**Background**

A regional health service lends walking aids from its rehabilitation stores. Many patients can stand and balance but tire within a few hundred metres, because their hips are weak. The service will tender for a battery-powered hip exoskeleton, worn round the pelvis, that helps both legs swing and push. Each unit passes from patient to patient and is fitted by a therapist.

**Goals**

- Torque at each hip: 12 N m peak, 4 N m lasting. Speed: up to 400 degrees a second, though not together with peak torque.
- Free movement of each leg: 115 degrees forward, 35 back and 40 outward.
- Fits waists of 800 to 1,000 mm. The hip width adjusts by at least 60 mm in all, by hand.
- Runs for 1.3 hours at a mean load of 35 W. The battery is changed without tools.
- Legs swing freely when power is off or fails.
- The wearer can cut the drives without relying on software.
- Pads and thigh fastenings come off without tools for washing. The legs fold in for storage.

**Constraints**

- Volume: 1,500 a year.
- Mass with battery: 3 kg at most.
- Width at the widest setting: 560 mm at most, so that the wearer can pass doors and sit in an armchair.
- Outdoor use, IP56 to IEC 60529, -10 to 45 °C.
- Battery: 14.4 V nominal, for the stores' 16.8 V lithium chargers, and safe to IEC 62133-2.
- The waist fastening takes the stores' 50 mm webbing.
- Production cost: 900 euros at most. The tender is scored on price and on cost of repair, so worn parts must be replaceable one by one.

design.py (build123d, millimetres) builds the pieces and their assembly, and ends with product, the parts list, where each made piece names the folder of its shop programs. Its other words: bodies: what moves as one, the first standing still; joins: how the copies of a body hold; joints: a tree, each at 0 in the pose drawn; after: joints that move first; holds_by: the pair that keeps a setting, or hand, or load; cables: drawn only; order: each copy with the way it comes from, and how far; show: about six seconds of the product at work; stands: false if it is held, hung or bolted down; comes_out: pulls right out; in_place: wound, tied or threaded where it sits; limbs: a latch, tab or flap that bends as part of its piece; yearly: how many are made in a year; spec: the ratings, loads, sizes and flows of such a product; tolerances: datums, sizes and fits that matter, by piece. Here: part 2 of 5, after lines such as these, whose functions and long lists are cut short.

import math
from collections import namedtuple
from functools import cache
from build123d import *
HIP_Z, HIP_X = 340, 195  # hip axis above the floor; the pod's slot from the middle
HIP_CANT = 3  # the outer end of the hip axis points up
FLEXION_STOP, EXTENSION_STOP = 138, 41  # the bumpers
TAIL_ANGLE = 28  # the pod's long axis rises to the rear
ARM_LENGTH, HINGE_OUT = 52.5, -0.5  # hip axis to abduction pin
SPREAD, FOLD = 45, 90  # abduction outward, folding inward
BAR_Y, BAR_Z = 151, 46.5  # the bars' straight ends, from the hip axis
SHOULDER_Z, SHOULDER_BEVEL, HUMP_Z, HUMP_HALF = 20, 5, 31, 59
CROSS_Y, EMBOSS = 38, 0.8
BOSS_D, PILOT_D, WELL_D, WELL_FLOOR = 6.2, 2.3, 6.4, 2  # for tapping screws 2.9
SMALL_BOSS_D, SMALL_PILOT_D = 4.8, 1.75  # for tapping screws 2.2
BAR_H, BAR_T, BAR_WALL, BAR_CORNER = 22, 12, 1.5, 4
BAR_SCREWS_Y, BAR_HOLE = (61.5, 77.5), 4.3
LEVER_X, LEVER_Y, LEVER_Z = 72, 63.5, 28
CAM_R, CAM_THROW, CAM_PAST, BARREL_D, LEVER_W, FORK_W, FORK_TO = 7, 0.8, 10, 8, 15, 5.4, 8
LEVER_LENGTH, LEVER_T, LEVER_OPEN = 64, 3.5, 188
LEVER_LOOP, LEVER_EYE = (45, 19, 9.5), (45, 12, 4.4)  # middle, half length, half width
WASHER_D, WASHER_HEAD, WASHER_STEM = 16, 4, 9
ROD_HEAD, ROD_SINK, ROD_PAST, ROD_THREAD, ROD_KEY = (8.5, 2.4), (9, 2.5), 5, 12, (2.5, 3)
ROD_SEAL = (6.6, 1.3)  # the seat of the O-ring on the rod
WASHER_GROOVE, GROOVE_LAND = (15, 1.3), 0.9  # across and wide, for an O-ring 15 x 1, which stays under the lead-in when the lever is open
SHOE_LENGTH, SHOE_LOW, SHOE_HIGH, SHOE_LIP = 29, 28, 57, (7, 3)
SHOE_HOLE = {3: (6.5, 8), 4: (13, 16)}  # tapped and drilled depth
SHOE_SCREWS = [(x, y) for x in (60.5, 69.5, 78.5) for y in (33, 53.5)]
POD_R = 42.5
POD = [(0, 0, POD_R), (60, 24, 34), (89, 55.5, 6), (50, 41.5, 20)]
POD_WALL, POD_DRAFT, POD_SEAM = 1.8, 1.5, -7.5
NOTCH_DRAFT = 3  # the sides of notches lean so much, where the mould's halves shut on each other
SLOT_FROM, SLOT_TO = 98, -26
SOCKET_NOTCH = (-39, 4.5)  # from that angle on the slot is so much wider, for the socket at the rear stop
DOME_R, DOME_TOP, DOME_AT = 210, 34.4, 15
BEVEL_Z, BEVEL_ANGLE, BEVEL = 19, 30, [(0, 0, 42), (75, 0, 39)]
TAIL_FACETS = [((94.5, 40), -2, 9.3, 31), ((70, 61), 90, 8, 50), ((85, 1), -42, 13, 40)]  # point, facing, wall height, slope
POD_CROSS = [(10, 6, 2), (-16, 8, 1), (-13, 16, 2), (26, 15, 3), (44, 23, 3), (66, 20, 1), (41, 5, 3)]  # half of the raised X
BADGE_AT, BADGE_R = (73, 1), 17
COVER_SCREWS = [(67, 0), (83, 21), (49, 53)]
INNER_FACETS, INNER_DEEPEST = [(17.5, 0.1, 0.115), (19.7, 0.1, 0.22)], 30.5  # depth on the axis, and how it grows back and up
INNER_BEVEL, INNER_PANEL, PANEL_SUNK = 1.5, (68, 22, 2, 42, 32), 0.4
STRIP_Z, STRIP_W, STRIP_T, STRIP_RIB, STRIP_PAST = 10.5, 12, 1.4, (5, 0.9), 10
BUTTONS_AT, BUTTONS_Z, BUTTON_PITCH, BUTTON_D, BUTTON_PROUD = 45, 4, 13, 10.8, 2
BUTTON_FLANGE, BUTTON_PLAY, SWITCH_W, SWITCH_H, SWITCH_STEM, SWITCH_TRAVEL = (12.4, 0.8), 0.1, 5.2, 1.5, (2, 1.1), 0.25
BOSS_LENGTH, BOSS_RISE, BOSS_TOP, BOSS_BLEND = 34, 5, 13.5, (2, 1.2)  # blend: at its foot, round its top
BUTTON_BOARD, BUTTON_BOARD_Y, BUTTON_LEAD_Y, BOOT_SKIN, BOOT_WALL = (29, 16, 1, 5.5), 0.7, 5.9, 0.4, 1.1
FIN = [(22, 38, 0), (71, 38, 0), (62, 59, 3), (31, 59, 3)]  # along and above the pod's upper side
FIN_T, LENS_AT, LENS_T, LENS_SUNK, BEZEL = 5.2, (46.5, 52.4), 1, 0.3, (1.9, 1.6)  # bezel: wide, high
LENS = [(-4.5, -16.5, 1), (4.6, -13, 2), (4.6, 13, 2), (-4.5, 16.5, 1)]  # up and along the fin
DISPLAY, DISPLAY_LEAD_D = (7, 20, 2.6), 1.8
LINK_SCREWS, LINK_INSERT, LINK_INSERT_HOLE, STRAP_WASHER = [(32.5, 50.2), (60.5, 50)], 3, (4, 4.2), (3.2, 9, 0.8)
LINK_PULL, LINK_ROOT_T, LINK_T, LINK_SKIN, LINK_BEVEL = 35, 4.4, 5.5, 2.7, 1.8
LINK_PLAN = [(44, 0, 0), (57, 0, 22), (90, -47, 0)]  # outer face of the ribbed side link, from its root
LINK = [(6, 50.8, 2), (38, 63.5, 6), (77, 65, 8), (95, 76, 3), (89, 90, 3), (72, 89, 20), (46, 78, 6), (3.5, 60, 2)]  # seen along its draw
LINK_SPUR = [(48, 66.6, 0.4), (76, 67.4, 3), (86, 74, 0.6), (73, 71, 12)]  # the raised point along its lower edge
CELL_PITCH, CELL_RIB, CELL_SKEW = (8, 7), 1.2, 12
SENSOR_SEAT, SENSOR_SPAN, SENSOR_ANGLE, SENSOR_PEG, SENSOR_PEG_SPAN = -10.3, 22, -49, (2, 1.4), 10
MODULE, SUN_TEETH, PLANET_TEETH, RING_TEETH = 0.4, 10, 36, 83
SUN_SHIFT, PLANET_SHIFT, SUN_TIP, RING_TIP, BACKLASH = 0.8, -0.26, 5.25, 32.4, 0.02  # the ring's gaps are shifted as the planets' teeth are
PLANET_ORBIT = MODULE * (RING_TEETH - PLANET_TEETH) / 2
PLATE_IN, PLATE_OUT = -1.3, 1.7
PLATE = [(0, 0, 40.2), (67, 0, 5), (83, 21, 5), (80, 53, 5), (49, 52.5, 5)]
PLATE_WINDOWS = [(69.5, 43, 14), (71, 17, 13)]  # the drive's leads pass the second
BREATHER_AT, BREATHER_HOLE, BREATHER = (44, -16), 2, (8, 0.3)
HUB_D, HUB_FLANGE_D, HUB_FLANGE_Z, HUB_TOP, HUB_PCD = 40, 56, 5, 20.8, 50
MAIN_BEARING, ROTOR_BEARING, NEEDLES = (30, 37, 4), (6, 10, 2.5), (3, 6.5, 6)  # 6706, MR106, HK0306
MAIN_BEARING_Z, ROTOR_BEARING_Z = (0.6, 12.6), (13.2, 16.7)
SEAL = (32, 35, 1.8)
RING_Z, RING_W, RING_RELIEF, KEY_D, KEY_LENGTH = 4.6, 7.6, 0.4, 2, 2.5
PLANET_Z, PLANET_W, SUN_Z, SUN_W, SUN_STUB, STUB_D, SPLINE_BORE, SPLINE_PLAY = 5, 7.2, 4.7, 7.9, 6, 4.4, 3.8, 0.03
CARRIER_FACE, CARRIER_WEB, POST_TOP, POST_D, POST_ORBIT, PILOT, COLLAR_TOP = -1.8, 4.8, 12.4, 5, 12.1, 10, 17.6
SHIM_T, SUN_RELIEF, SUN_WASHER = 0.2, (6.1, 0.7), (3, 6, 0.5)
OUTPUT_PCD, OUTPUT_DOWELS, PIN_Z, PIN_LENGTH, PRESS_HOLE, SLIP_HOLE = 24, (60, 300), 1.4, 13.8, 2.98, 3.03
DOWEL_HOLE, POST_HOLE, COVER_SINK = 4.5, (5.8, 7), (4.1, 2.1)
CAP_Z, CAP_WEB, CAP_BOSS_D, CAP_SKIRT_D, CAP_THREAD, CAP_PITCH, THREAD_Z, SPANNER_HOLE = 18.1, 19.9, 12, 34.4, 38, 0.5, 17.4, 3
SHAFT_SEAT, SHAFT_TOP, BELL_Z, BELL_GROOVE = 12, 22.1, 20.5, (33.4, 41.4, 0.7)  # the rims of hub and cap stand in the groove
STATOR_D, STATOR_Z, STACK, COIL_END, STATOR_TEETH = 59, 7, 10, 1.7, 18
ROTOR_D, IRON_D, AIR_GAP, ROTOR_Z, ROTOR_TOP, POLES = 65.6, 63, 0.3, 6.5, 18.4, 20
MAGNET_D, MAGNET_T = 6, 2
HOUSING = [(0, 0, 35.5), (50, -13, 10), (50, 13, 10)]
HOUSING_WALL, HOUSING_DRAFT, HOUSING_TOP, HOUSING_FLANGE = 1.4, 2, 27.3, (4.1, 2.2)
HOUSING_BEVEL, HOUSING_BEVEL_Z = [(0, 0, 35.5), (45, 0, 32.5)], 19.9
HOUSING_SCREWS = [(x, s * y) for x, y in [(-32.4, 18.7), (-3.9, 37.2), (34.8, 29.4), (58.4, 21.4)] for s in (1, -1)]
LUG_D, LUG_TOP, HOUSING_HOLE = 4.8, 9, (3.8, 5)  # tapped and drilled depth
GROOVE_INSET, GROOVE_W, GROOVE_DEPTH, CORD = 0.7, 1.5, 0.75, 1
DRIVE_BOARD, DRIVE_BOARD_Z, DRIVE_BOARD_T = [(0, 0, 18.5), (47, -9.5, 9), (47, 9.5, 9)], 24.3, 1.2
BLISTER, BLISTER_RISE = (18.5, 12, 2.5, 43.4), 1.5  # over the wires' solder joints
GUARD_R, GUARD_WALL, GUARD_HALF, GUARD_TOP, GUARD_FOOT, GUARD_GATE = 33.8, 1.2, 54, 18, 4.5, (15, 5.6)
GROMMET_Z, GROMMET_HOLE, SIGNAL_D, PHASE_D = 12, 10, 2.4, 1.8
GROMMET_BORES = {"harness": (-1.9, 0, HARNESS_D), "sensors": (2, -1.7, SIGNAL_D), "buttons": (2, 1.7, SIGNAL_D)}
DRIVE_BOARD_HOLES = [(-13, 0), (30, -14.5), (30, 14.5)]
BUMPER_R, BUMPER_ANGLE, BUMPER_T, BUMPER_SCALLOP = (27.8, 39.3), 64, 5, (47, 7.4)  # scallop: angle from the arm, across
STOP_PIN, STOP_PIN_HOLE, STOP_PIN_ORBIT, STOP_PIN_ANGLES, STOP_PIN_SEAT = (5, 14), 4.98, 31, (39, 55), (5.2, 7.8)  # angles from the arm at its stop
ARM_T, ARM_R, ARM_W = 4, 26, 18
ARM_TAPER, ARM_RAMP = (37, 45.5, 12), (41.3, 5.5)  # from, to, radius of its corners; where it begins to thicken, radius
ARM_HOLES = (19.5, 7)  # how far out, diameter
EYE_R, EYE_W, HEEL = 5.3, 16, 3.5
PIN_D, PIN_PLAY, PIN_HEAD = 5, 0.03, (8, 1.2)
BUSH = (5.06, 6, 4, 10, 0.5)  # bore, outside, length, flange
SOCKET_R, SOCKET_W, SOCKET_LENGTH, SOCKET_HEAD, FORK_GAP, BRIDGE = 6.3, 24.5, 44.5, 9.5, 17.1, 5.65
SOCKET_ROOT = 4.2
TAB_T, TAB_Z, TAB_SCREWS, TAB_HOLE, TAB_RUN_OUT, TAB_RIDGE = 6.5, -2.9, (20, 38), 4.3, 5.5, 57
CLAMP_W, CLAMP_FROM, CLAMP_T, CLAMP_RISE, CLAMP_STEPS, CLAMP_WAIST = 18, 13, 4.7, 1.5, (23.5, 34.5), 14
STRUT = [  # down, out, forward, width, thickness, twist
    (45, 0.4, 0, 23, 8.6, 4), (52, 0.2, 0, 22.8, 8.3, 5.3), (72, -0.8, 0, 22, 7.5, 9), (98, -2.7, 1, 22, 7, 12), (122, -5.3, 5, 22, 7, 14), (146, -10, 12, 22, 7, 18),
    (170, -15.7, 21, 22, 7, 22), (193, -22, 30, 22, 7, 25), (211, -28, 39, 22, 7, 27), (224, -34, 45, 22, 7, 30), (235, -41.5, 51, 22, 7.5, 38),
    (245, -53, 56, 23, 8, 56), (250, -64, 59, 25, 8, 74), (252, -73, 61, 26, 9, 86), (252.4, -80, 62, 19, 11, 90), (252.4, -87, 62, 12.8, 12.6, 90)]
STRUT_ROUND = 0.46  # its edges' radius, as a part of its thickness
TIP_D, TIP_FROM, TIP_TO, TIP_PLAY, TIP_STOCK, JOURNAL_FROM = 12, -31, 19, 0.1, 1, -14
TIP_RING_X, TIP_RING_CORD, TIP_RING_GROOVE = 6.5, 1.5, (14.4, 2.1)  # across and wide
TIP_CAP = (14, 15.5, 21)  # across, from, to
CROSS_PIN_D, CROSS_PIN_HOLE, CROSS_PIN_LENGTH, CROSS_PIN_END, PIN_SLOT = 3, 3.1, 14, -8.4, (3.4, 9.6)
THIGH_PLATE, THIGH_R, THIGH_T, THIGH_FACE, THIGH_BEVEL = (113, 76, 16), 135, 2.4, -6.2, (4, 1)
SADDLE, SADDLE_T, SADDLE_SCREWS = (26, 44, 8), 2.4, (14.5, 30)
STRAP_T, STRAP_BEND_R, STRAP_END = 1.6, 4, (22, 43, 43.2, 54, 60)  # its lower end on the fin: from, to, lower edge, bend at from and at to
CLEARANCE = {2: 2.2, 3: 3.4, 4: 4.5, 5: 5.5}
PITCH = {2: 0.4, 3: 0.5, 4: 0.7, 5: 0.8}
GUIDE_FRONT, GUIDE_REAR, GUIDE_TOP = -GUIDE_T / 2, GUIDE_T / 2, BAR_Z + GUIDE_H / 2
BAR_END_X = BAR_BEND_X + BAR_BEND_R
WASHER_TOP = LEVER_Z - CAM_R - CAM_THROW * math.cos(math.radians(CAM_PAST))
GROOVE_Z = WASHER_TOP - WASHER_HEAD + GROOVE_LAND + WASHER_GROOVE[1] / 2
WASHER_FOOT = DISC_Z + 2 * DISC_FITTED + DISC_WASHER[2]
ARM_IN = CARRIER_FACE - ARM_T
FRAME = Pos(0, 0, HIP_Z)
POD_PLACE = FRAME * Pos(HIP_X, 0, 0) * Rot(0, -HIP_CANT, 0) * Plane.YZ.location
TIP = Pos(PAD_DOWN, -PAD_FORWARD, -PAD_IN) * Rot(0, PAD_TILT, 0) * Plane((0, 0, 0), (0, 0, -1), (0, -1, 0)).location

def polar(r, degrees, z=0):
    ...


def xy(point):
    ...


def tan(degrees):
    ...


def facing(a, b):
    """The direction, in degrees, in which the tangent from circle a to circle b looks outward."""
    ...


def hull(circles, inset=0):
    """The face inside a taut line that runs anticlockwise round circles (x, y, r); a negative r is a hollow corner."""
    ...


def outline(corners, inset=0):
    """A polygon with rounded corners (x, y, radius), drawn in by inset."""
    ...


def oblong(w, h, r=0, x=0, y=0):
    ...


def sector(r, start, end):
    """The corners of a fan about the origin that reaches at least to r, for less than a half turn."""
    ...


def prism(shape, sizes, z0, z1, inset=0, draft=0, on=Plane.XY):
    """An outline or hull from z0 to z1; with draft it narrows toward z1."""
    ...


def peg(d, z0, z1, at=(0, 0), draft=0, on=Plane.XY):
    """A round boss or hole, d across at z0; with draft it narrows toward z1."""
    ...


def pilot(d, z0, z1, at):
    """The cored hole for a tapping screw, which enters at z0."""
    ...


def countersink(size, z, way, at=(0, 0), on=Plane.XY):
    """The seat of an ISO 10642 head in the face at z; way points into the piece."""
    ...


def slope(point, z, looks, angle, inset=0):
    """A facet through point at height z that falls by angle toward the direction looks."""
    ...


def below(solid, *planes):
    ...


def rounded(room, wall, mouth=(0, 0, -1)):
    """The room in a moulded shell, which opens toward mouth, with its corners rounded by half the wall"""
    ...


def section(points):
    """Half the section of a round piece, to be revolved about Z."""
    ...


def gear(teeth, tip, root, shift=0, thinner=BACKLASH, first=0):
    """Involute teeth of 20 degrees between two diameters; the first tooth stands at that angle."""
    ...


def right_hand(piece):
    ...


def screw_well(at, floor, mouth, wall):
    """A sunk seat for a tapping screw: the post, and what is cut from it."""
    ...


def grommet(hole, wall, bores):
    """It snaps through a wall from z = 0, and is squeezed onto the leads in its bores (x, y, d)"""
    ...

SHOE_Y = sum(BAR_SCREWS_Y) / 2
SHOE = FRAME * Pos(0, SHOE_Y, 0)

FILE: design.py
def shoe_section():
    """The extruded profile, as (out, up): square to the bar on one side, canted with the drive plate on the other."""
    inner, low = BAR_END_X + BAR_T / 2, BAR_Z - BAR_H / 2
    face = lambda z: HIP_X + PLATE_IN / math.cos(math.radians(HIP_CANT)) - z * tan(HIP_CANT)
    rim = [(inner, SHOE_LOW, 0.5), (face(SHOE_LOW), SHOE_LOW, 0.5), (face(SHOE_HIGH), SHOE_HIGH, 0.5), (inner, SHOE_HIGH, 0.5), (inner, low, 2),
           (inner - SHOE_LIP[0], low, 0.5), (inner - SHOE_LIP[0], low - SHOE_LIP[1], 0.5), (inner, low - SHOE_LIP[1], 1)]
    return outline(rim) - outline(oblong(7, 6.5, 1.5, inner + 5.7, BAR_Z - 7.5))


def shoe_holes():
    """The mouth of each tapped hole, with Z into the shoe, and its size."""
    to_bar = [(Plane((BAR_END_X + BAR_T / 2, y - SHOE_Y, BAR_Z), z_dir=(1, 0, 0)), 4) for y in BAR_SCREWS_Y]
    return to_bar + [(Plane(SHOE.inverse() * POD_PLACE * Pos(*at, PLATE_IN) * Rot(180, 0, 0)), 3) for at in SHOE_SCREWS]


@cache
def make_bar_shoe():
    with BuildPart() as shoe:
        extrude(Plane.XZ * shoe_section(), SHOE_LENGTH / 2, both=True)
        for mouth, size in shoe_holes():
            add([peg(d, 0, depth, on=mouth) for d, depth in zip((size, size - PITCH[size]), SHOE_HOLE[size])], mode=Mode.SUBTRACT)
    return shoe.part


def lever_side():
    """The lever seen along its pivot, as (down, back); the cam stands past its dead centre when shut."""
    cam, tip = polar(CAM_THROW, -90 - CAM_PAST), SHOULDER_Z - LEVER_Z
    return hull([(cam.X, cam.Y, CAM_R), (13.2, -2.9, -4.3), (20, -66, -67), (LEVER_LENGTH - LEVER_T / 2 + 2, tip + LEVER_T / 2, LEVER_T / 2), (14, -94, 99.5)])


def lever_flanks():
    middle, length, width = LEVER_LOOP
    with BuildSketch() as flanks:
        with Locations((-CAM_R - 3, 0)):
            Rectangle(middle + CAM_R + 3, LEVER_W, align=(Align.MIN, Align.CENTER))
        with Locations((middle, 0)):
            Ellipse(length, width)
    return flanks.sketch


def lever_fork():
    return outline(oblong(2 * (CAM_R + FORK_TO), FORK_W, FORK_W / 2 - 0.1, -CAM_R))


def lever_plan():
    with BuildSketch() as plan:
        add(lever_flanks())
        add(lever_fork(), mode=Mode.SUBTRACT)
        with Locations((LEVER_EYE[0], 0)):
            Ellipse(*LEVER_EYE[1:], mode=Mode.SUBTRACT)
    return plan.sketch


@cache
def make_lock_lever():
    with BuildPart() as lever:
        extrude(Plane.XZ * lever_side(), LEVER_W, both=True)
        extrude(lever_plan(), 2 * CAM_R, both=True, mode=Mode.INTERSECT)
        add(peg(BARREL_D, -LEVER_W, LEVER_W, on=Plane.XZ), mode=Mode.SUBTRACT)
    return lever.part


BARREL_PIN = [(0, -LEVER_W / 2), (BARREL_D / 2 - 0.025, -LEVER_W / 2, 0.4), (BARREL_D / 2 - 0.025, LEVER_W / 2, 0.4), (0, LEVER_W / 2)]
CAM_WASHER = [(2.65, WASHER_FOOT), (WASHER_STEM / 2, WASHER_FOOT, 0.3), (WASHER_STEM / 2, WASHER_TOP - WASHER_HEAD), (WASHER_D / 2, WASHER_TOP - WASHER_HEAD, 0.3), (WASHER_D / 2, WASHER_TOP, 0.3), (2.65, WASHER_TOP)]
ROD_SEAT, ROD_TIP = GUIDE_FRONT + ROD_SINK[1], LEVER_Z + ROD_PAST
PULL_ROD = [(0, ROD_SEAT - ROD_HEAD[1]), (ROD_HEAD[0] / 2, ROD_SEAT - ROD_HEAD[1], 0.3), (ROD_HEAD[0] / 2, ROD_SEAT), (2.5, ROD_SEAT), (2.5, ROD_TIP, 0.5), (ROD_KEY[0] / 2, ROD_TIP),
            (ROD_KEY[0] / 2, ROD_TIP - ROD_KEY[1] - 1), (0, ROD_TIP - ROD_KEY[1] - 1)]


@cache
def make_pull_rod():
    """A key in its tip turns it in the barrel pin, to any setting, until the shut cam presses the disc springs with 750 N; a nylon patch keeps it so"""
    with BuildPart() as pull:
        revolve(section(PULL_ROD), Axis.Z)
        with BuildSketch(Plane.XY.offset(ROD_TIP)):
            RegularPolygon(ROD_KEY[0] / 2, 6, major_radius=False)
        extrude(amount=-ROD_KEY[1], mode=Mode.SUBTRACT)
    return pull.part


@cache
def make_barrel_pin():
    with BuildPart() as pin:
        revolve(section(BARREL_PIN), Axis.Z)
        add(peg(5, -BARREL_D, BARREL_D, on=Plane.XZ), mode=Mode.SUBTRACT)
    return pin.part


@cache
def make_cam_washer():
    with BuildPart() as washer:
        revolve(section(CAM_WASHER), Axis.Z)
        with BuildSketch(Plane.XY.offset(GROOVE_Z)):
            Circle(WASHER_D)
            Circle(WASHER_GROOVE[0] / 2, mode=Mode.SUBTRACT)
        extrude(amount=WASHER_GROOVE[1] / 2, both=True, mode=Mode.SUBTRACT)
        add(peg(ROD_SEAL[0], WASHER_FOOT, WASHER_FOOT + ROD_SEAL[1]), mode=Mode.SUBTRACT)
    return washer.part


# ================================================================ pods
ALONG_TAIL = Plane(Rot(0, 0, TAIL_ANGLE))
UPPER_SIDE, LOWER_SIDE = facing(POD[-1], POD[0]) % 360, facing(POD[0], POD[1]) % 360
TOP_SIDE = Plane(Rot(0, 0, UPPER_SIDE - 90))  # X along the pod's upper side, Y square to it
BUTTON_SEAT = Plane(TOP_SIDE.location * Pos(BUTTONS_AT, POD_R, POD_SEAM) * Rot(POD_DRAFT - 90, 0, 0) * Pos(0, POD_SEAM - BUTTONS_Z, 0))  # on the wall, between the buttons
BUTTON_SPOTS = [(s * BUTTON_PITCH / 2, 0) for s in (-1, 1)]
BUTTON_Z = BOSS_RISE - POD_WALL - BUTTON_PLAY  # the buttons rest on the boot, over their switches
BUTTON_BOARD_TOP = BUTTON_Z - BUTTON_FLANGE[1] - BOOT_SKIN - SWITCH_H
SENSOR_SCREWS = [tuple(polar(s * SENSOR_SPAN / 2, SENSOR_ANGLE))[:2] for s in (1, -1)]
SENSOR_PEGS = [tuple(polar(s * SENSOR_PEG_SPAN / 2, SENSOR_ANGLE + 90))[:2] for s in (1, -1)]
ARM_STOPS = [(-90 + EXTENSION_STOP, 1), (-90 - FLEXION_STOP, -1)]  # where the arm points, and the side on which its bumper lies
STOP_PINS = [tuple(polar(STOP_PIN_ORBIT, stop + side * angle))[:2] for angle in STOP_PIN_ANGLES for stop, side in ARM_STOPS]
ON_LENS = Plane(TOP_SIDE.location * Pos(*LENS_AT, POD_SEAM - LENS_SUNK) * Rot(0, 0, 90))


@cache
def cover_skin(inset=0):
    """The pod's outer body: a drafted wall, a bevel, three facets at the tail and a dome."""
    start = POD_SEAM - (inset > 0)
    wall = prism(hull, POD, start, DOME_TOP + 3, inset + (start - POD_SEAM) * tan(POD_DRAFT), POD_DRAFT)
    bevel = prism(hull, BEVEL, start - 1, DOME_TOP + 2, (start - 1 - BEVEL_Z) / tan(BEVEL_ANGLE) + inset / math.sin(math.radians(BEVEL_ANGLE)), 90 - BEVEL_ANGLE, ALONG_TAIL)
    dome = Location(polar(DOME_AT, TAIL_ANGLE, DOME_TOP - DOME_R)) * Rot(90, 0, 0) * Rot(0, 0, -90) * Solid.make_sphere(DOME_R - inset)
    return below(((wall & bevel) & dome).solid(), *(slope(point, z, looks, angle, inset) for point, looks, z, angle in TAIL_FACETS))


def arm_slot(z0=POD_SEAM - 2):
    slot = prism(outline, [(0, 0), *(tuple(polar(150, a))[:2] for a in (SLOT_FROM, 180, 260, SLOT_TO))], 0, z0, 0, -NOTCH_DRAFT)
    return slot + prism(outline, sector(ARM_LENGTH, SOCKET_NOTCH[0], SLOT_TO), SOCKET_NOTCH[1], z0, 0, -NOTCH_DRAFT)


def button_boss(inset=0, half=BOSS_LENGTH / 2, z0=-POD_WALL / 2, z1=BOSS_RISE, draft=0):
    """The raised seat of the buttons runs down to the seam, so that it draws"""
    low, top = BUTTONS_Z - POD_SEAM + 3, BUTTONS_Z - BOSS_TOP
    side = [(-half - 0.3, low, 0), (half + 0.3, low, 0), (half, top, 8), (-half, top, 8)]
    return prism(outline, side, z0, z1 - inset, inset, draft, BUTTON_SEAT)


def blended_boss():
    foot, rim = BOSS_BLEND
    with BuildPart() as boss:
        add(button_boss())
        fillet(boss.faces().sort_by(Axis(BUTTON_SEAT.origin, BUTTON_SEAT.z_dir))[-1].edges(), rim)
        add(button_boss(-foot - POD_WALL / 2, z1=0.2 - POD_WALL / 2, draft=45))
    return boss.part


BUTTON_FACE = Plane(BUTTON_SEAT.offset(BOSS_RISE).origin, TOP_SIDE.x_dir, TOP_SIDE.y_dir)


def button_holes():
    return [peg(BUTTON_D + 0.4, -POD_WALL - 0.5, 1, at, on=BUTTON_FACE) for at in BUTTON_SPOTS]


@cache
def make_pod_cover_left():
    cross = POD_CROSS + [(a, -b, r) for a, b, r in POD_CROSS[::-1]]
    badge = [(*tuple(Vector(BADGE_AT) + polar(BADGE_R, 15 + 60 * k))[:2], 1.5) for k in range(6)]
    with BuildPart() as cover:
        add(cover_skin())
        add([prism(outline, shape, BEVEL_Z - 3, DOME_TOP + 2, -0.4, 2, ALONG_TAIL) & cover_skin(-EMBOSS) for shape in (cross, badge)])
        add(below(blended_boss(), Plane.XY.offset(POD_SEAM).reverse()))
        add(rounded(cover_skin(POD_WALL), POD_WALL), mode=Mode.SUBTRACT)
        add(arm_slot(), mode=Mode.SUBTRACT)
        add(below(button_boss(POD_WALL, z0=-POD_WALL), Plane(BUTTON_SEAT.location * Pos(0, -7, BUTTON_BOARD_TOP - BUTTON_BOARD[2] - 0.02) * Rot(177.9, 0, 0))), mode=Mode.SUBTRACT)  # the button board slides in behind two ledges
        add(button_boss(POD_WALL + 0.6, BOSS_LENGTH / 2 - 1.5, -POD_WALL - 1, POD_WALL + 2), mode=Mode.SUBTRACT)
        add(button_holes(), mode=Mode.SUBTRACT)
        for at in COVER_SCREWS:
            add(peg(BOSS_D, PLATE_OUT, DOME_TOP, at, -0.5) & cover_skin(POD_WALL / 2))
            add(pilot(PILOT_D, PLATE_OUT, PLATE_OUT + 13, at) & cover_skin(POD_WALL + 0.3), mode=Mode.SUBTRACT)
    return cover.part


def make_pod_cover_right():
    return right_hand(make_pod_cover_left())


@cache
def inner_skin(inset=0):
    """The wedge on the pod's body side."""
    start = POD_SEAM + (inset > 0)
    wall = prism(hull, POD, start, inset - INNER_DEEPEST, inset - (start - POD_SEAM) * tan(POD_DRAFT), POD_DRAFT)
    return below(wall, *(Plane((0, 0, -depth), z_dir=(-back, -up, -1)).offset(-inset) for depth, back, up in INNER_FACETS))


def inner_bevel(depth, back, up):
    """A cone of 45 degrees, leaning with that facet, which bevels its rim."""
    rims = [prism(hull, POD, 99, -99, INNER_BEVEL - rise) & Plane((0, 0, rise - depth), z_dir=(back, up, 1)) * Face.make_rect(400, 400) for rise in (-1, POD_R)]
    return Solid.make_loft([rim.face().outer_wire() for rim in rims], ruled=True)


def bar_entry():
    """The notch by which the bar comes in."""
    centre = (POD_PLACE.inverse() * FRAME * Pos(BAR_END_X, 0, BAR_Z)).position
    low, high, deep = centre.Y - BAR_H / 2 - 0.7, centre.Y + BAR_H / 2 + 0.4, centre.Z - BAR_T / 2 - 1.3
    lean = -deep * tan(NOTCH_DRAFT)
    return prism(outline, [(low - lean, 0), (high + lean, 0), (high, deep, 3), (low, deep, 3)], 86, 100, on=Plane.YZ)


@cache
def make_inner_plate_left():
    with BuildPart() as plate:
        add(inner_skin())
        for facet in (*INNER_FACETS, (INNER_DEEPEST, 0, 0)):
            add(inner_bevel(*facet), mode=Mode.INTERSECT)
        add(prism(outline, oblong(*INNER_PANEL), POD_SEAM - POD_WALL, -2 * INNER_DEEPEST) - inner_skin(PANEL_SUNK), mode=Mode.SUBTRACT)
        add(prism(outline, FIN, POD_SEAM, POD_SEAM - FIN_T, 0, 3, TOP_SIDE))
        add(below(prism(outline, LENS, 0, BEZEL[1], -BEZEL[0], 10, ON_LENS), Plane(ON_LENS.from_local_coords((LENS[0][0] + 1, 0)), z_dir=ON_LENS.z_dir * 0.2 - ON_LENS.x_dir)))
        add(prism(outline, LENS, 0, BEZEL[1], -0.1, -3, ON_LENS), mode=Mode.SUBTRACT)
        add([prism(outline, oblong(*DISPLAY[:2], 0.5), 0, -DISPLAY[2], -0.2, 1, ON_LENS), prism(outline, oblong(14, DISPLAY_LEAD_D + 0.4, 0, -7), 1, -DISPLAY_LEAD_D - 0.2, 0, 1, ON_LENS)], mode=Mode.SUBTRACT)
        add([pilot(LINK_INSERT_HOLE[0] - 0.1, LINK_FACE, LINK_FACE + LINK_INSERT_HOLE[1], at).moved(TOP_SIDE.location) for at in LINK_SCREWS], mode=Mode.SUBTRACT)
        add([rounded(inner_skin(POD_WALL), POD_WALL, (0, 0, 1)), bar_entry()], mode=Mode.SUBTRACT)
        room = inner_skin(POD_WALL / 2) + prism(hull, POD, POD_SEAM, 0, POD_WALL)
        for at in COVER_SCREWS:
            post, holes = screw_well(at, PLATE_IN, -INNER_DEEPEST, 1.2)
            add(post & room)
            add(holes, mode=Mode.SUBTRACT)
        for at in SENSOR_SCREWS:
            add(peg(SMALL_BOSS_D, SENSOR_SEAT, -INNER_DEEPEST, at, -1) & room)
            add(pilot(SMALL_PILOT_D, SENSOR_SEAT, SENSOR_SEAT - 5.6, at), mode=Mode.SUBTRACT)
        for at in SENSOR_PEGS:  # they centre the sensor
            add([peg(SENSOR_PEG[0] + 1, SENSOR_SEAT, -INNER_DEEPEST, at, -1) & room, peg(SENSOR_PEG[0] - 0.05, SENSOR_SEAT, SENSOR_SEAT + SENSOR_PEG[1], at)])
        (hole, boss), (near, far), top = STOP_PIN_SEAT, map(Vector, STOP_PINS[2:]), PLATE_IN - BUMPER_T - 0.1
        along = (far - near).normalized() * 0.3
        slot = prism(hull, [(*xy(far + along * s), hole / 2) for s in (1, -1)], top, -INNER_DEEPEST, 0, 0.55)
        for at, seat in ((near, peg(hole, top, -INNER_DEEPEST, xy(near), 0.55)), (far, slot)):  # two stop pins locate the plate
            add(peg(boss, top, -INNER_DEEPEST, xy(at), -1) & room)
            add(seat & (inner_skin(POD_WALL) + prism(hull, POD, POD_SEAM, 0, POD_WALL)), mode=Mode.SUBTRACT)
    return plate.part


def make_inner_plate_right():
    return right_hand(make_inner_plate_left())


@cache
def make_fin_lens():
    """Smoked; the display shows through it."""
    with BuildPart() as lens:
        extrude(outline(LENS), LENS_T, dir=(0, 0, 1))
    return lens.part


STRIP = POD_PLACE * Rot(0, 0, (UPPER_SIDE + LOWER_SIDE) / 2)
STRIP_HALF = (LOWER_SIDE - UPPER_SIDE) / 2

def strip_layer(width, rise, past):
    """A band on the cover's wall, round its nose and on along both sides to a point."""
    wall = lambda z: POD_R - (z - POD_SEAM) * tan(POD_DRAFT)
    low, high = STRIP_Z - width / 2, STRIP_Z + width / 2
    cut = Plane.XZ * Face(Wire.make_polygon([(wall(low), low), (wall(low) + rise - 0.3, low), (wall(STRIP_Z) + rise, STRIP_Z), (wall(high) + rise - 0.3, high), (wall(high), high)]))
    end = Solid.extrude(cut, (0, past, 0))
    end = Rot(0, 0, STRIP_HALF) * below(end, *(Plane((0, past - 0.5, STRIP_Z + s * 0.8), z_dir=(0, 1, s * 0.8)) for s in (1, -1)))
    return Solid.revolve(Rot(0, 0, -STRIP_HALF) * cut, 2 * STRIP_HALF, Axis.Z).fuse(end, end.mirror(Plane.XZ))


@cache
def make_red_strip():
    with BuildPart() as strip:
        add(strip_layer(STRIP_W, STRIP_T, STRIP_PAST))
        add(strip_layer(STRIP_RIB[0], STRIP_T + STRIP_RIB[1], STRIP_PAST - 4))
    return strip.part


@cache
def make_button():
    (flange, thick), r, top = BUTTON_FLANGE, BUTTON_D / 2, BUTTON_PLAY + POD_WALL + BUTTON_PROUD
    with BuildPart() as button:
        revolve(section([(0, -thick), (1.2, -thick), (1.3, top - 1.4), (r - 1.4, top - 1.4), (r - 1.3, -thick), (flange / 2, -thick), (flange / 2, 0), (r, 0), (r - 0.07, top, 0.6), (0, top)]), Axis.Z)
    return button.part


@cache
def make_button_board():
    with BuildPart() as board:
        with BuildSketch():
            RectangleRounded(*BUTTON_BOARD[:2], BUTTON_BOARD[3])
        extrude(amount=BUTTON_BOARD[2])
    return board.part


@cache
def make_key_boot():
    """Bonded all round to the button board, it shuts the switches in; the buttons press through its skin"""
    rim = oblong(*BUTTON_BOARD[:2], BUTTON_BOARD[3])
    with BuildPart() as boot:
        add(prism(outline, rim, 0, SWITCH_H + BOOT_SKIN, 0, 2))
        add(prism(outline, rim, 0, SWITCH_H, BOOT_WALL, 2), mode=Mode.SUBTRACT)
    return boot.part


LINK_FACE = POD_SEAM - FIN_T
LINK_SEAT = LINK_FACE - LINK_ROOT_T - STRAP_T  # the front screw's washer clamps the side strap here
LINK_DRAW = Plane(Pos(0, 0, LINK_FACE) * Rot(0, LINK_PULL, 0))
PLAN = Plane((0, 0, LINK_FACE), (1, 0, 0), (0, -1, 0))


def link_behind(depth):
    """All that lies on the body side of a layer so deep under the link's outer face."""
    (x0, _, _), knee, (x1, z1, _) = LINK_PLAN
    far = Vector(knee[:2]) + (Vector(x1, z1) - Vector(knee[:2])) * 2.5
    return prism(outline, [(x0 - 120, 0), knee, (far.X, far.Y), (x0 - 120, far.Y)], -130, -20, depth, on=PLAN)


def link_cells():
    """The pockets between the link's ribs."""
    (dx, dy), field, cells = CELL_PITCH, outline(LINK, 2) & outline(oblong(60, 60, 0, 85, 80)), []
    for i in range(7):
        for j in range(6):
            cell = Pos(52 + i * dx, 58 + j * dy + i * dx * tan(CELL_SKEW)) * outline(oblong(dx - CELL_RIB, dy - CELL_RIB, 0.8))
            cells += [face for face in (cell & field or Compound([])).faces() if face.area > 7]
    return cells


def link_root():
    return prism(outline, oblong(108, 200), -40, 60, 0, 1, LINK_DRAW)


def side_link_moulding():
    with BuildPart() as link:
        add(prism(outline, LINK, -10, 45, -0.5, 1, LINK_DRAW) & link_behind(0))
        outer = Shell(link.faces().filter_by(lambda face: face.normal_at().dot(LINK_DRAW.z_dir) > 0.3))
        chamfer([edge for edge in outer.edges() if sum(edge in face.edges() for face in outer.faces()) == 1], LINK_BEVEL)
        add(prism(outline, LINK_SPUR, -10, 45, -0.5, 1, LINK_DRAW) & link_behind(-EMBOSS))
        add(link_behind(LINK_T), mode=Mode.SUBTRACT)
        add(link_behind(LINK_ROOT_T) & link_root(), mode=Mode.SUBTRACT)
        add([LINK_DRAW * Solid.extrude(Pos(0, 0, -20) * cell, (0, 0, 70)) & link_behind(LINK_SKIN) for cell in link_cells()], mode=Mode.SUBTRACT)
    return link.part


@cache
def make_side_link_left():
    with BuildPart() as link:
        add(side_link_moulding())
        add([peg(CLEARANCE[3], LINK_FACE + 1, LINK_FACE - LINK_T, at, on=TOP_SIDE) for at in LINK_SCREWS], mode=Mode.SUBTRACT)
    return link.part


def make_side_link_right():
    return right_hand(make_side_link_left())


# ================================================================ hip drive
HUB_BORE, JOURNAL, STACK_TOP = MAIN_BEARING[1] / 2, MAIN_BEARING[0] / 2, MAIN_BEARING_Z[1] + MAIN_BEARING[2]
HUB = [(SEAL[1] / 2, PLATE_IN, 0.3), (HUB_D / 2 - 0.01, PLATE_IN, 0.3), (HUB_D / 2 - 0.01, PLATE_OUT), (HUB_FLANGE_D / 2, PLATE_OUT, 0.3), (HUB_FLANGE_D / 2, HUB_FLANGE_Z, 0.3), (HUB_D / 2 + 1, HUB_FLANGE_Z),
       (HUB_D / 2 + 1, STATOR_Z), (HUB_D / 2 - 0.02, STATOR_Z), (HUB_D / 2 - 0.02, HUB_TOP, 0.3), (CAP_THREAD / 2, HUB_TOP), (CAP_THREAD / 2, THREAD_Z), (HUB_BORE, THREAD_Z, 0.2),
       (HUB_BORE, MAIN_BEARING_Z[0]), (SEAL[1] / 2, MAIN_BEARING_Z[0])]
RING = [(HUB_BORE - 1.2, RING_Z), (HUB_BORE - 0.01, RING_Z, 0.3), (HUB_BORE - 0.01, RING_Z + RING_W, 0.3), (RING_TIP / 2 - 0.2, RING_Z + RING_W), (RING_TIP / 2 - 0.2, RING_Z + RING_RELIEF),
        (HUB_BORE - 1.2, RING_Z + RING_RELIEF)]
PLANET_TIP, SUN_SHOULDER, STUB_R = MODULE * (PLANET_TEETH + 2 + 2 * PLANET_SHIFT), SUN_Z + SUN_W, STUB_D / 2 - SPLINE_PLAY
SUN = [(0, SUN_Z), (SUN_TIP / 2, SUN_Z), (SUN_TIP / 2, SUN_SHOULDER), (STUB_R, SUN_SHOULDER + SUN_TIP / 2 - STUB_R), (STUB_R, SUN_SHOULDER + SUN_STUB, 0.3), (0, SUN_SHOULDER + SUN_STUB)]
CARRIER = [(0, ARM_IN + MAGNET_T), (MAGNET_D / 2 + 0.025, ARM_IN + MAGNET_T), (MAGNET_D / 2 + 0.025, ARM_IN), (PILOT / 2 - 0.01, ARM_IN, 0.4), (PILOT / 2 - 0.01, CARRIER_FACE), (SEAL[0] / 2, CARRIER_FACE, 0.4),
           (SEAL[0] / 2, MAIN_BEARING_Z[0]), (JOURNAL, MAIN_BEARING_Z[0]), (JOURNAL, CARRIER_WEB - 0.3), (JOURNAL - 0.3, CARRIER_WEB), (JOURNAL - 0.3, POST_TOP), (0, POST_TOP)]
CARRIER_COVER = [(CAP_BOSS_D / 2 + 0.3, POST_TOP), (JOURNAL, POST_TOP, 0.3), (JOURNAL, STACK_TOP + SHIM_T), (SEAL[0] / 2, STACK_TOP + SHIM_T), (SEAL[0] / 2, COLLAR_TOP, 0.2), (CAP_BOSS_D / 2 + 0.3, COLLAR_TOP)]
SEAT, SEAT_TOP = ROTOR_BEARING[1] / 2, ROTOR_BEARING_Z[1] + ROTOR_BEARING[2]
BEARING_CAP = [(SEAT, ROTOR_BEARING_Z[0], 0.2), (CAP_BOSS_D / 2, ROTOR_BEARING_Z[0], 0.2), (CAP_BOSS_D / 2, CAP_Z), (CAP_SKIRT_D / 2, CAP_Z), (CAP_SKIRT_D / 2, STACK_TOP), (HUB_BORE - 0.01, STACK_TOP, 0.3),
               (HUB_BORE - 0.01, CAP_Z - 0.2), (CAP_THREAD / 2, CAP_Z - 0.2, 0.3), (CAP_THREAD / 2, HUB_TOP, 0.3), (CAP_SKIRT_D / 2, HUB_TOP), (CAP_SKIRT_D / 2, CAP_WEB), (SHAFT_SEAT / 2 + 1.5, CAP_WEB),
               (SHAFT_SEAT / 2 + 1.5, SEAT_TOP), (SEAT, SEAT_TOP, 0.2), (SEAT, ROTOR_BEARING_Z[1]), (SEAT - 0.6, ROTOR_BEARING_Z[1]), (SEAT - 0.6, ROTOR_BEARING_Z[0] + ROTOR_BEARING[2]), (SEAT, ROTOR_BEARING_Z[0] + ROTOR_BEARING[2])]
ROTOR_SHAFT = [(SPLINE_BORE / 2, ROTOR_BEARING_Z[0], 0.2), (ROTOR_BEARING[0] / 2 - 0.01, ROTOR_BEARING_Z[0], 0.3), (ROTOR_BEARING[0] / 2 - 0.01, SEAT_TOP), (3.6, SEAT_TOP), (3.6, SEAT_TOP + 0.5), (SHAFT_SEAT / 2 + 1, SEAT_TOP + 0.5), (SHAFT_SEAT / 2 + 1, BELL_Z),
               (SHAFT_SEAT / 2 + 0.015, BELL_Z), (SHAFT_SEAT / 2 + 0.015, SHAFT_TOP, 0.3), (MAGNET_D / 2 + 0.025, SHAFT_TOP), (MAGNET_D / 2 + 0.025, SHAFT_TOP - MAGNET_T), (SPLINE_BORE / 2, SHAFT_TOP - MAGNET_T)]
BELL = [(SHAFT_SEAT / 2, BELL_Z, 0.2), (26.5, BELL_Z), (30.2, ROTOR_TOP), (30.2, ROTOR_TOP - 1.2), (IRON_D / 2 - 0.025, ROTOR_TOP - 1.2, 0.3), (IRON_D / 2 - 0.025, ROTOR_TOP), (ROTOR_D / 2, ROTOR_TOP),
        (ROTOR_D / 2, ROTOR_TOP + 0.6), (27.4, SHAFT_TOP), (SHAFT_SEAT / 2, SHAFT_TOP)]
BELL_HOLES = (15, 8, 6)  # radius, diameter, count
KEYS = [Plane(polar(HUB_D / 2 - 0.02, 120 * k, RING_Z + RING_W / 2), (0, 0, 1), -polar(1, 120 * k)) for k in range(3)]
HUB_SCREWS = [polar(HUB_PCD / 2, 30 + 60 * k) for k in range(6)]
OUTPUT_SCREWS = [polar(OUTPUT_PCD / 2, 30 + 60 * k) for k in range(6)]
DOWELS = [polar(OUTPUT_PCD / 2, a) for a in OUTPUT_DOWELS]
PLANETS = [polar(PLANET_ORBIT, 120 * k) for k in range(3)]
PIN_ROOF = PIN_Z + PIN_LENGTH + 0.1
POSTS = [polar(POST_ORBIT, 60 + 120 * k) for k in range(3)]
SPANNER_HOLES = [polar(BELL_HOLES[0], a) for a in (0, 180)]
TAIL_WALL = Plane((HOUSING[1][0] + HOUSING[1][2] - (GROMMET_Z - PLATE_OUT) * tan(HOUSING_DRAFT), 0, GROMMET_Z), (-tan(HOUSING_DRAFT), 0, 1), (-1, 0, -tan(HOUSING_DRAFT)))


def on_plate(point):
    """A point of the drive, in the pod's axes."""
    return xy(Vector(point).rotate(Axis.Z, TAIL_ANGLE))


@cache
def make_drive_plate_left():
    with BuildPart() as plate:
        with BuildSketch(Plane.XY.offset(PLATE_IN)):
            add(hull(PLATE))
            for x, y, d in [(0, 0, HUB_D), (*on_plate(BREATHER_AT), BREATHER_HOLE), *PLATE_WINDOWS]:
                with Locations((x, y)):
                    Circle(d / 2, mode=Mode.SUBTRACT)
        extrude(amount=PLATE_OUT - PLATE_IN)
        chamfer(plate.edges().filter_by(GeomType.CIRCLE).filter_by(lambda e: abs(e.radius - HUB_D / 2) < 0.01).sort_by(Axis.Z)[-1], 0.4)
        groove = hull(HOUSING, GROOVE_INSET - GROOVE_W / 2) - hull(HOUSING, GROOVE_INSET + GROOVE_W / 2)
        extrude(ALONG_TAIL.offset(PLATE_OUT) * groove, GROOVE_DEPTH, dir=(0, 0, -1), mode=Mode.SUBTRACT)
        for size, spots in ((3, HUB_SCREWS), (2, HOUSING_SCREWS)):
            for at in map(on_plate, spots):
                add([peg(CLEARANCE[size], PLATE_IN, PLATE_OUT, at), countersink(size, PLATE_IN, 1, at)], mode=Mode.SUBTRACT)
        add([peg(CLEARANCE[3], PLATE_IN, PLATE_OUT, at) for at in SHOE_SCREWS + COVER_SCREWS] + [peg(STOP_PIN_HOLE, PLATE_IN, PLATE_OUT, at) for at in STOP_PINS], mode=Mode.SUBTRACT)
    return plate.part


def make_drive_plate_right():
    return right_hand(make_drive_plate_left())


@cache
def make_stator_hub():
    with BuildPart() as hub:
        revolve(section(HUB), Axis.Z)
        add([peg(3, PLATE_OUT, HUB_FLANGE_Z, xy(at)) for at in HUB_SCREWS] + [peg(KEY_D, -1, KEY_LENGTH, on=key) for key in KEYS], mode=Mode.SUBTRACT)
    return hub.part


def ring_teeth():
    return gear(RING_TEETH, MODULE * (RING_TEETH + 2.5 + 2 * PLANET_SHIFT), RING_TIP, PLANET_SHIFT, -BACKLASH, 180 / RING_TEETH)


@cache
def make_ring_gear():
    with BuildPart() as ring:
        revolve(section(RING), Axis.Z)
        extrude(ring_teeth(), RING_Z + RING_W, mode=Mode.SUBTRACT)
        add([peg(KEY_D, 0, KEY_LENGTH + 0.04, on=key) for key in KEYS], mode=Mode.SUBTRACT)
    return ring.part


@cache
def make_planet_gear():
    with BuildPart() as planet:
        extrude(gear(PLANET_TEETH, PLANET_TIP, PLANET_TIP - 4.5 * MODULE, PLANET_SHIFT), PLANET_W)
        Cylinder(NEEDLES[1] / 2, 3 * PLANET_W, mode=Mode.SUBTRACT)
        chamfer(planet.edges().filter_by(GeomType.CIRCLE).filter_by(lambda e: e.is_closed), 0.2)
    return planet.part


@cache
def make_sun_gear():
    """Its teeth run on, turned down, as a loose spline in the rotor shaft, so that it floats and the three planets share its load."""
    with BuildPart() as sun:
        extrude(Pos(0, 0, SUN_Z) * gear(SUN_TEETH, SUN_TIP, MODULE * (SUN_TEETH - 2.5 + 2 * SUN_SHIFT), SUN_SHIFT), SUN_W + SUN_STUB)
        revolve(section([(SUN_TIP, SUN_SHOULDER - SUN_TIP / 2), *SUN[3:], (0, SHAFT_TOP), (SUN_TIP, SHAFT_TOP)]), Axis.Z, mode=Mode.SUBTRACT)
    return sun.part


@cache
def make_planet_carrier():
    with BuildPart() as carrier:
        revolve(section(CARRIER), Axis.Z)
        with BuildSketch(Plane.XY.offset(CARRIER_WEB)):
            Circle(JOURNAL)
            with Locations(*POSTS):
                Circle(POST_D / 2, mode=Mode.SUBTRACT)
        extrude(amount=POST_TOP, mode=Mode.SUBTRACT)
        add([peg(3, CARRIER_FACE, CARRIER_WEB, xy(at)) for at in OUTPUT_SCREWS] + [peg(PRESS_HOLE, PIN_Z, CARRIER_WEB, xy(at)) for at in PLANETS], mode=Mode.SUBTRACT)
        add(peg(SUN_RELIEF[0], CARRIER_WEB, CARRIER_WEB - SUN_RELIEF[1]), mode=Mode.SUBTRACT)
        add([peg(PRESS_HOLE, CARRIER_FACE, CARRIER_FACE + DOWEL_HOLE, xy(at)) for at in DOWELS], mode=Mode.SUBTRACT)
        add([peg(d, POST_TOP, POST_TOP - depth, xy(at)) for at in POSTS for d, depth in zip((2, 1.6), POST_HOLE)], mode=Mode.SUBTRACT)
    return carrier.part


@cache
def make_carrier_cover():
    with BuildPart() as cover:
        revolve(section(CARRIER_COVER), Axis.Z)
        add([peg(SLIP_HOLE, POST_TOP, PIN_ROOF, xy(at)) for at in PLANETS], mode=Mode.SUBTRACT)  # the pins are shut in between blind holes
        with Locations(Plane.XY.offset(COLLAR_TOP)):
            with Locations(*POSTS):
                CounterBoreHole(CLEARANCE[2] / 2, COVER_SINK[0] / 2, COVER_SINK[1])
    return cover.part


@cache
def make_bearing_cap():
    """Its skirt is the pilot, and clamps the output bearings' outer rings, the wave washer and the ring gear against the hub's shoulder. A pin spanner reaches it through the bell."""
    with BuildPart() as cap:
        revolve(section(BEARING_CAP), Axis.Z)
        with Locations(*SPANNER_HOLES):
            Hole(SPANNER_HOLE / 2, 2 * HUB_TOP)
    return cap.part


def spline():
    return gear(SUN_TEETH, STUB_D, SPLINE_BORE, SUN_SHIFT, -BACKLASH)


@cache
def make_rotor_shaft():
    """The bell's seat is knurled."""
    with BuildPart() as shaft:
        revolve(section(ROTOR_SHAFT), Axis.Z)
        extrude(spline(), SHAFT_TOP, dir=(0, 0, 1), mode=Mode.SUBTRACT)
    return shaft.part


@cache
def make_rotor_bell():
    with BuildPart() as bell:
        revolve(section(BELL), Axis.Z)
        with BuildSketch(Plane.XY.offset(BELL_Z)):
            Circle(BELL_GROOVE[1] / 2)
            Circle(BELL_GROOVE[0] / 2, mode=Mode.SUBTRACT)
        extrude(amount=BELL_GROOVE[2], mode=Mode.SUBTRACT)
        with PolarLocations(BELL_HOLES[0], BELL_HOLES[2]):
            Hole(BELL_HOLES[1] / 2, 2 * SHAFT_TOP)
    return bell.part


def housing_skin(inset=0, start=PLATE_OUT):
    wall = prism(hull, HOUSING, start, HOUSING_TOP - inset, inset + (start - PLATE_OUT) * tan(HOUSING_DRAFT), HOUSING_DRAFT)
    return wall & prism(hull, HOUSING_BEVEL, -2, HOUSING_TOP + 1, (-2 - HOUSING_BEVEL_Z) / tan(BEVEL_ANGLE) + 2 * inset, 90 - BEVEL_ANGLE)


def housing_casting(stock=0):
    """The die casting, with stock on the flange's face."""
    with BuildPart() as casting:
        add(housing_skin())
        add(prism(hull, HOUSING, PLATE_OUT - stock, PLATE_OUT + HOUSING_FLANGE[1], -HOUSING_FLANGE[0] - stock * tan(4), 4))
        add([peg(LUG_D, PLATE_OUT - stock, LUG_TOP, at, 2) for at in HOUSING_SCREWS])
        add(prism(outline, oblong(*BLISTER), HOUSING_TOP, HOUSING_TOP + BLISTER_RISE, -0.8, 30))
        add([housing_skin(HOUSING_WALL, PLATE_OUT - 1), prism(outline, oblong(*BLISTER), HOUSING_TOP - HOUSING_WALL, HOUSING_TOP - HOUSING_WALL + BLISTER_RISE, 0, 30)], mode=Mode.SUBTRACT)
        for at in DRIVE_BOARD_HOLES:
            add(peg(5, DRIVE_BOARD_Z + DRIVE_BOARD_T, HOUSING_TOP - 0.5, at, -10))
            add(peg(5.5, HOUSING_TOP - 0.5, HOUSING_TOP + 1.4, at, 10))
    return casting.part


@cache
def make_drive_housing():
    with BuildPart() as housing:
        add(housing_casting())
        add([peg(d, PLATE_OUT, PLATE_OUT + depth, at) for at in HOUSING_SCREWS for d, depth in zip((2, 1.6), HOUSING_HOLE)], mode=Mode.SUBTRACT)
        add([peg(2, DRIVE_BOARD_Z, HOUSING_TOP + 2, at) for at in DRIVE_BOARD_HOLES] + [peg(GROMMET_HOLE, -1, HOUSING_WALL + 1, on=TAIL_WALL)], mode=Mode.SUBTRACT)
    return housing.part


@cache
def make_drive_board():
    """Z points from its underside toward the rotor."""
    with BuildPart() as board:
        with BuildSketch():
            add(hull(DRIVE_BOARD))
            with Locations(*DRIVE_BOARD_HOLES):
                Circle(1.1, mode=Mode.SUBTRACT)
        extrude(amount=DRIVE_BOARD_T)
    return board.part


@cache
def make_lead_guard():
    """It keeps the motor's spare lead off the rotor; the leads come out through its gate."""
    fan = prism(outline, sector(2 * GUARD_R, -GUARD_HALF, GUARD_HALF), 0, HOUSING_TOP, 0, 1)
    with BuildPart() as guard:
        revolve(section([(GUARD_R, PLATE_OUT), (GUARD_R + GUARD_FOOT, PLATE_OUT), (GUARD_R + GUARD_FOOT - 0.1, PLATE_OUT + GUARD_WALL), (GUARD_R + GUARD_WALL + 0.2, PLATE_OUT + GUARD_WALL),
                         (GUARD_R + GUARD_WALL, GUARD_TOP), (GUARD_R + 0.2, GUARD_TOP)]), Axis.Z)
        add(fan & housing_skin(HOUSING_WALL + 0.4, 0), mode=Mode.INTERSECT)
        add(guard_gate(), mode=Mode.SUBTRACT)
    return guard.part


def guard_gate():
    return prism(outline, oblong(4 * GUARD_R, GUARD_GATE[0]), 0, GUARD_GATE[1], 0, 3)


@cache
def make_bumper():
    """Polyurethane of 95 Shore A. The arm, along X, lands with its whole edge on it, 8 mm before the first pin. A hub screw passes its scallop."""
    with BuildPart() as bumper:
        with BuildSketch(Plane.XY.offset(-BUMPER_T / 2)) as plan:
            Circle(BUMPER_R[1])
            Circle(BUMPER_R[0], mode=Mode.SUBTRACT)
            add(outline(sector(BUMPER_R[1], 0, BUMPER_ANGLE)) & outline(oblong(200, 100, 0, 0, 50 + ARM_W / 2)), mode=Mode.INTERSECT)
            fillet(plan.vertices(), 1.2)
            with Locations(polar(HUB_PCD / 2, BUMPER_SCALLOP[0])):
                Circle(BUMPER_SCALLOP[1] / 2, mode=Mode.SUBTRACT)
            with Locations(*(polar(STOP_PIN_ORBIT, angle) for angle in STOP_PIN_ANGLES)):
                Circle(STOP_PIN[0] / 2, mode=Mode.SUBTRACT)
        extrude(amount=BUMPER_T)
    return bumper.part


@cache
def make_output_lip_seal():
    """Its lip points to the wet side; lip and rim are drawn as they are before fitting."""
    lip, rim, width = SEAL[0] / 2 - 0.15, SEAL[1] / 2 + 0.1, SEAL[2]
    with BuildPart() as seal:
        revolve(section([(lip, 0.4), (lip + 0.4, 0.4), (rim - 0.8, 0.9), (rim - 0.8, 0), (rim, 0), (rim, width, 0.2), (lip + 0.6, width), (lip, 0.8)]), Axis.Z)
    return seal.part


@cache
def make_drive_grommet():
    return grommet(GROMMET_HOLE, HOUSING_WALL, GROMMET_BORES.values())


# ================================================================ legs
SIDEWAYS = Plane.XZ  # sections along the hinge pin: (down, out)
ARM_WINDOWS = [polar(ARM_HOLES[0], 60 * k) for k in range(1, 6)]


def arm_plan():
    start, end, blend = ARM_TAPER
    edge = [(0, ARM_W / 2, 0), (start, ARM_W / 2, blend), (end, EYE_W / 2, blend), (ARM_LENGTH + 8, EYE_W / 2, 0)]
    with BuildSketch() as plan:
        Circle(ARM_R)
        add(outline([(x, -y, r) for x, y, r in edge] + edge[::-1]))
        fillet([v for v in plan.vertices() if abs(Vector(v).length - ARM_R) < 0.01 and abs(abs(v.Y) - ARM_W / 2) < 0.01], 3.2)
        with PolarLocations(ARM_R + 2.2, 9, 60, 270):
            Circle(3.2, mode=Mode.SUBTRACT)
    return plan.sketch


def arm_side():
    """The heel under the eye meets the socket at full spread, the arm's inner face when the leg is folded."""
    eye, spread, (ramp, hollow) = Vector(ARM_LENGTH, HINGE_OUT), SPREAD - HIP_CANT, ARM_RAMP
    toe, heel = (eye + polar(BRIDGE, spread) + polar(HEEL * part, spread + 90) for part in (0.5, 1.1))
    return hull([(-ARM_R - 1, ARM_IN, 0), (*xy(eye), EYE_R), (*xy(toe), 0), (*xy(heel), 0), (ARM_LENGTH - 2, HINGE_OUT + EYE_R - 2.5, 3.4), (ramp, CARRIER_FACE + hollow, -hollow), (-ARM_R - 1, CARRIER_FACE, 0)])


@cache
def make_output_arm():
    with BuildPart() as arm:
        extrude(SIDEWAYS * arm_side(), ARM_R + 1, both=True)
        extrude(arm_plan(), 10, both=True, mode=Mode.INTERSECT)
        add(peg(PIN_D, -EYE_W, EYE_W, (ARM_LENGTH, HINGE_OUT), on=SIDEWAYS), mode=Mode.SUBTRACT)
        with Locations(Plane.XY.offset(CARRIER_FACE)):
            Hole(PILOT / 2)
            with Locations(*DOWELS):
                Hole(SLIP_HOLE / 2)
            with Locations(*ARM_WINDOWS):
                Hole(ARM_HOLES[1] / 2)
        for at in map(xy, OUTPUT_SCREWS):
            add([peg(CLEARANCE[3], ARM_IN, CARRIER_FACE, at), countersink(3, ARM_IN, 1, at)], mode=Mode.SUBTRACT)
    return arm.part


PIN_END = SOCKET_W / 2 + 0.1
HINGE_PIN = [(0, PIN_END + PIN_HEAD[1]), (0, 8.5 - PIN_END), (1.25, 8.5 - PIN_END), (1.25, 6.5 - PIN_END), (1.5, 6.5 - PIN_END), (1.5, -PIN_END), ((PIN_D - PIN_PLAY) / 2, -PIN_END, 0.3), ((PIN_D - PIN_PLAY) / 2, PIN_END),
             (PIN_HEAD[0] / 2, PIN_END), (PIN_HEAD[0] / 2, PIN_END + PIN_HEAD[1], 0.4)]


@cache
def make_hinge_pin():
    """It slides in by hand; its head and the washer on its end screw keep it between the socket's ears."""
    with BuildPart() as pin:
        revolve(section(HINGE_PIN), Axis.Z)
    return pin.part


def socket_side():
    r = SOCKET_R
    return outline([(-r, -r, r - 0.1), (SOCKET_LENGTH, -r, 1), (SOCKET_LENGTH, TAB_Z), (SOCKET_HEAD, TAB_Z, SOCKET_ROOT), (SOCKET_HEAD, r, 1), (-r, r, r - 0.1)])


@cache
def make_strut_socket():
    with BuildPart() as socket:
        extrude(SIDEWAYS * socket_side(), SOCKET_W / 2, both=True)
        add(prism(outline, oblong(20, FORK_GAP, 0, BRIDGE - 10), -10, 10), mode=Mode.SUBTRACT)
        add(peg(BUSH[1], -SOCKET_W, SOCKET_W, on=SIDEWAYS), mode=Mode.SUBTRACT)
        for x in TAB_SCREWS:
            add([peg(TAB_HOLE, -SOCKET_R, TAB_Z, (x, 0)), countersink(4, -SOCKET_R, 1, (x, 0))], mode=Mode.SUBTRACT)
    return socket.part


def clamp_plan():
    return outline(oblong(SOCKET_LENGTH - CLAMP_FROM, CLAMP_W, 3, (SOCKET_LENGTH + CLAMP_FROM) / 2))


def clamp_waist():
    return [outline(oblong(CLAMP_STEPS[1] - CLAMP_STEPS[0], 8, 2, sum(CLAMP_STEPS) / 2, s * (CLAMP_WAIST / 2 + 4))) for s in (1, -1)]


@cache
def make_strut_clamp():
    seat = TAB_Z + TAB_T
    with BuildPart() as clamp:
        extrude(Pos(0, 0, seat) * clamp_plan(), CLAMP_T + CLAMP_RISE)
        chamfer(clamp.edges().group_by(Axis.Z)[-1], 1.2)
        add(prism(outline, oblong(CLAMP_STEPS[1] - CLAMP_STEPS[0], 2 * CLAMP_W, 0, sum(CLAMP_STEPS) / 2), seat + CLAMP_T, 20), mode=Mode.SUBTRACT)
        extrude(clamp_waist(), 20, dir=(0, 0, 1), mode=Mode.SUBTRACT)
        add([peg(4, seat, 20, (x, 0)) for x in TAB_SCREWS], mode=Mode.SUBTRACT)
    return clamp.part


def strut_stations():
    """For each row of STRUT the plane of its section: X forward, Y inward, turned by no twist yet."""
    path = [Vector(down, 0, out) for down, out, *_ in STRUT]
    ways = [Vector(1, 0, 0), *((b - a).normalized() + (c - b).normalized() for a, b, c in zip(path, path[1:], path[2:])), Plane(TIP).x_dir]
    return [Plane(point - Vector(0, row[2], 0), (0, -1, 0), way) for point, way, row in zip(path, ways, STRUT)]


def strut_forging():
    root, stations = SOCKET_HEAD + SOCKET_ROOT, strut_stations()
    end = [(root, 0), (root + 2.5, -STRUT[0][3]), (3 * SOCKET_LENGTH, 0), (root + 2.5, STRUT[0][3])]
    parting, neck = Plane(Pos(0, 0, STRUT[0][1]) * Rot(-TAB_RIDGE, 0, 0)), STRUT[-1][3] / 2 + 0.25
    with BuildPart() as strut:
        for plane, (*_, width, thickness, twist) in zip(stations, STRUT):
            with BuildSketch(plane):
                RectangleRounded(width, thickness, STRUT_ROUND * thickness, rotation=twist)
        loft()
        add(Solid.extrude(strut.faces().sort_by(Axis.X)[0], (SOCKET_HEAD - STRUT[0][0], 0, 0)) & prism(outline, end, -20, 20, on=parting))
        add(TIP * Rot(0, 90, 0) * Solid.revolve(section([(0, TIP_FROM), (neck - 1, TIP_FROM), (neck, TIP_FROM + 1.6), (neck, JOURNAL_FROM + 0.3), (TIP_D / 2 + TIP_STOCK, JOURNAL_FROM + 1.3), (TIP_D / 2 + TIP_STOCK, TIP_TO - 0.4), (0, TIP_TO)]), 360, Axis.Z))
    return strut.part


def tab_flats():
    """What is milled from both faces of the tab, as (down, out)."""
    length = SOCKET_LENGTH + TAB_RUN_OUT
    return [outline(oblong(length, 12, TAB_RUN_OUT, length / 2, z)) for z in (TAB_Z - 6, TAB_Z + TAB_T + 6)]


@cache
def make_strut_left():
    along = Plane(TIP * Rot(0, 90, 0))
    with BuildPart() as strut:
        add(strut_forging())
        extrude([SIDEWAYS * flat for flat in tab_flats()], STRUT[0][3], both=True, mode=Mode.SUBTRACT)
        add(peg(2 * TIP_D, JOURNAL_FROM, 2 * TIP_TO, on=along) - peg(TIP_D, JOURNAL_FROM, 2 * TIP_TO, on=along), mode=Mode.SUBTRACT)
        add([peg(TAB_HOLE, -10, 10, (x, 0)) for x in TAB_SCREWS] + [peg(CROSS_PIN_HOLE, -TIP_D, TIP_D, on=Plane(TIP))], mode=Mode.SUBTRACT)
    return strut.part


def make_strut_right():
    return right_hand(make_strut_left())


@cache
def make_tip_cap():
    (d, start, end), bore = TIP_CAP, TIP_D / 2 + 0.03
    with BuildPart() as cap:
        revolve(section([(bore, start, 0.3), (d / 2, start), (d / 2 - 0.15, end, 0.8), (0, end), (0, TIP_TO), (bore, TIP_TO)]), Axis.Z)
    return cap.part


SADDLE_SPOTS = [(sx * SADDLE_SCREWS[0] / 2, sy * SADDLE_SCREWS[1] / 2) for sx in (1, -1) for sy in (1, -1)]


def thigh_side(depth):
    """All that lies behind a layer so deep under the thigh plate's face."""
    return peg(2 * (THIGH_R - depth), -90, 90, (0, THIGH_FACE - THIGH_R), on=Plane.XZ)

def tip_ring_groove():
    """An O-ring on the tip is squeezed in it, and keeps the pad as it is left"""
    across, wide = TIP_RING_GROOVE
    return peg(across, TIP_RING_X - wide / 2, TIP_RING_X + wide / 2, on=Plane.YZ)
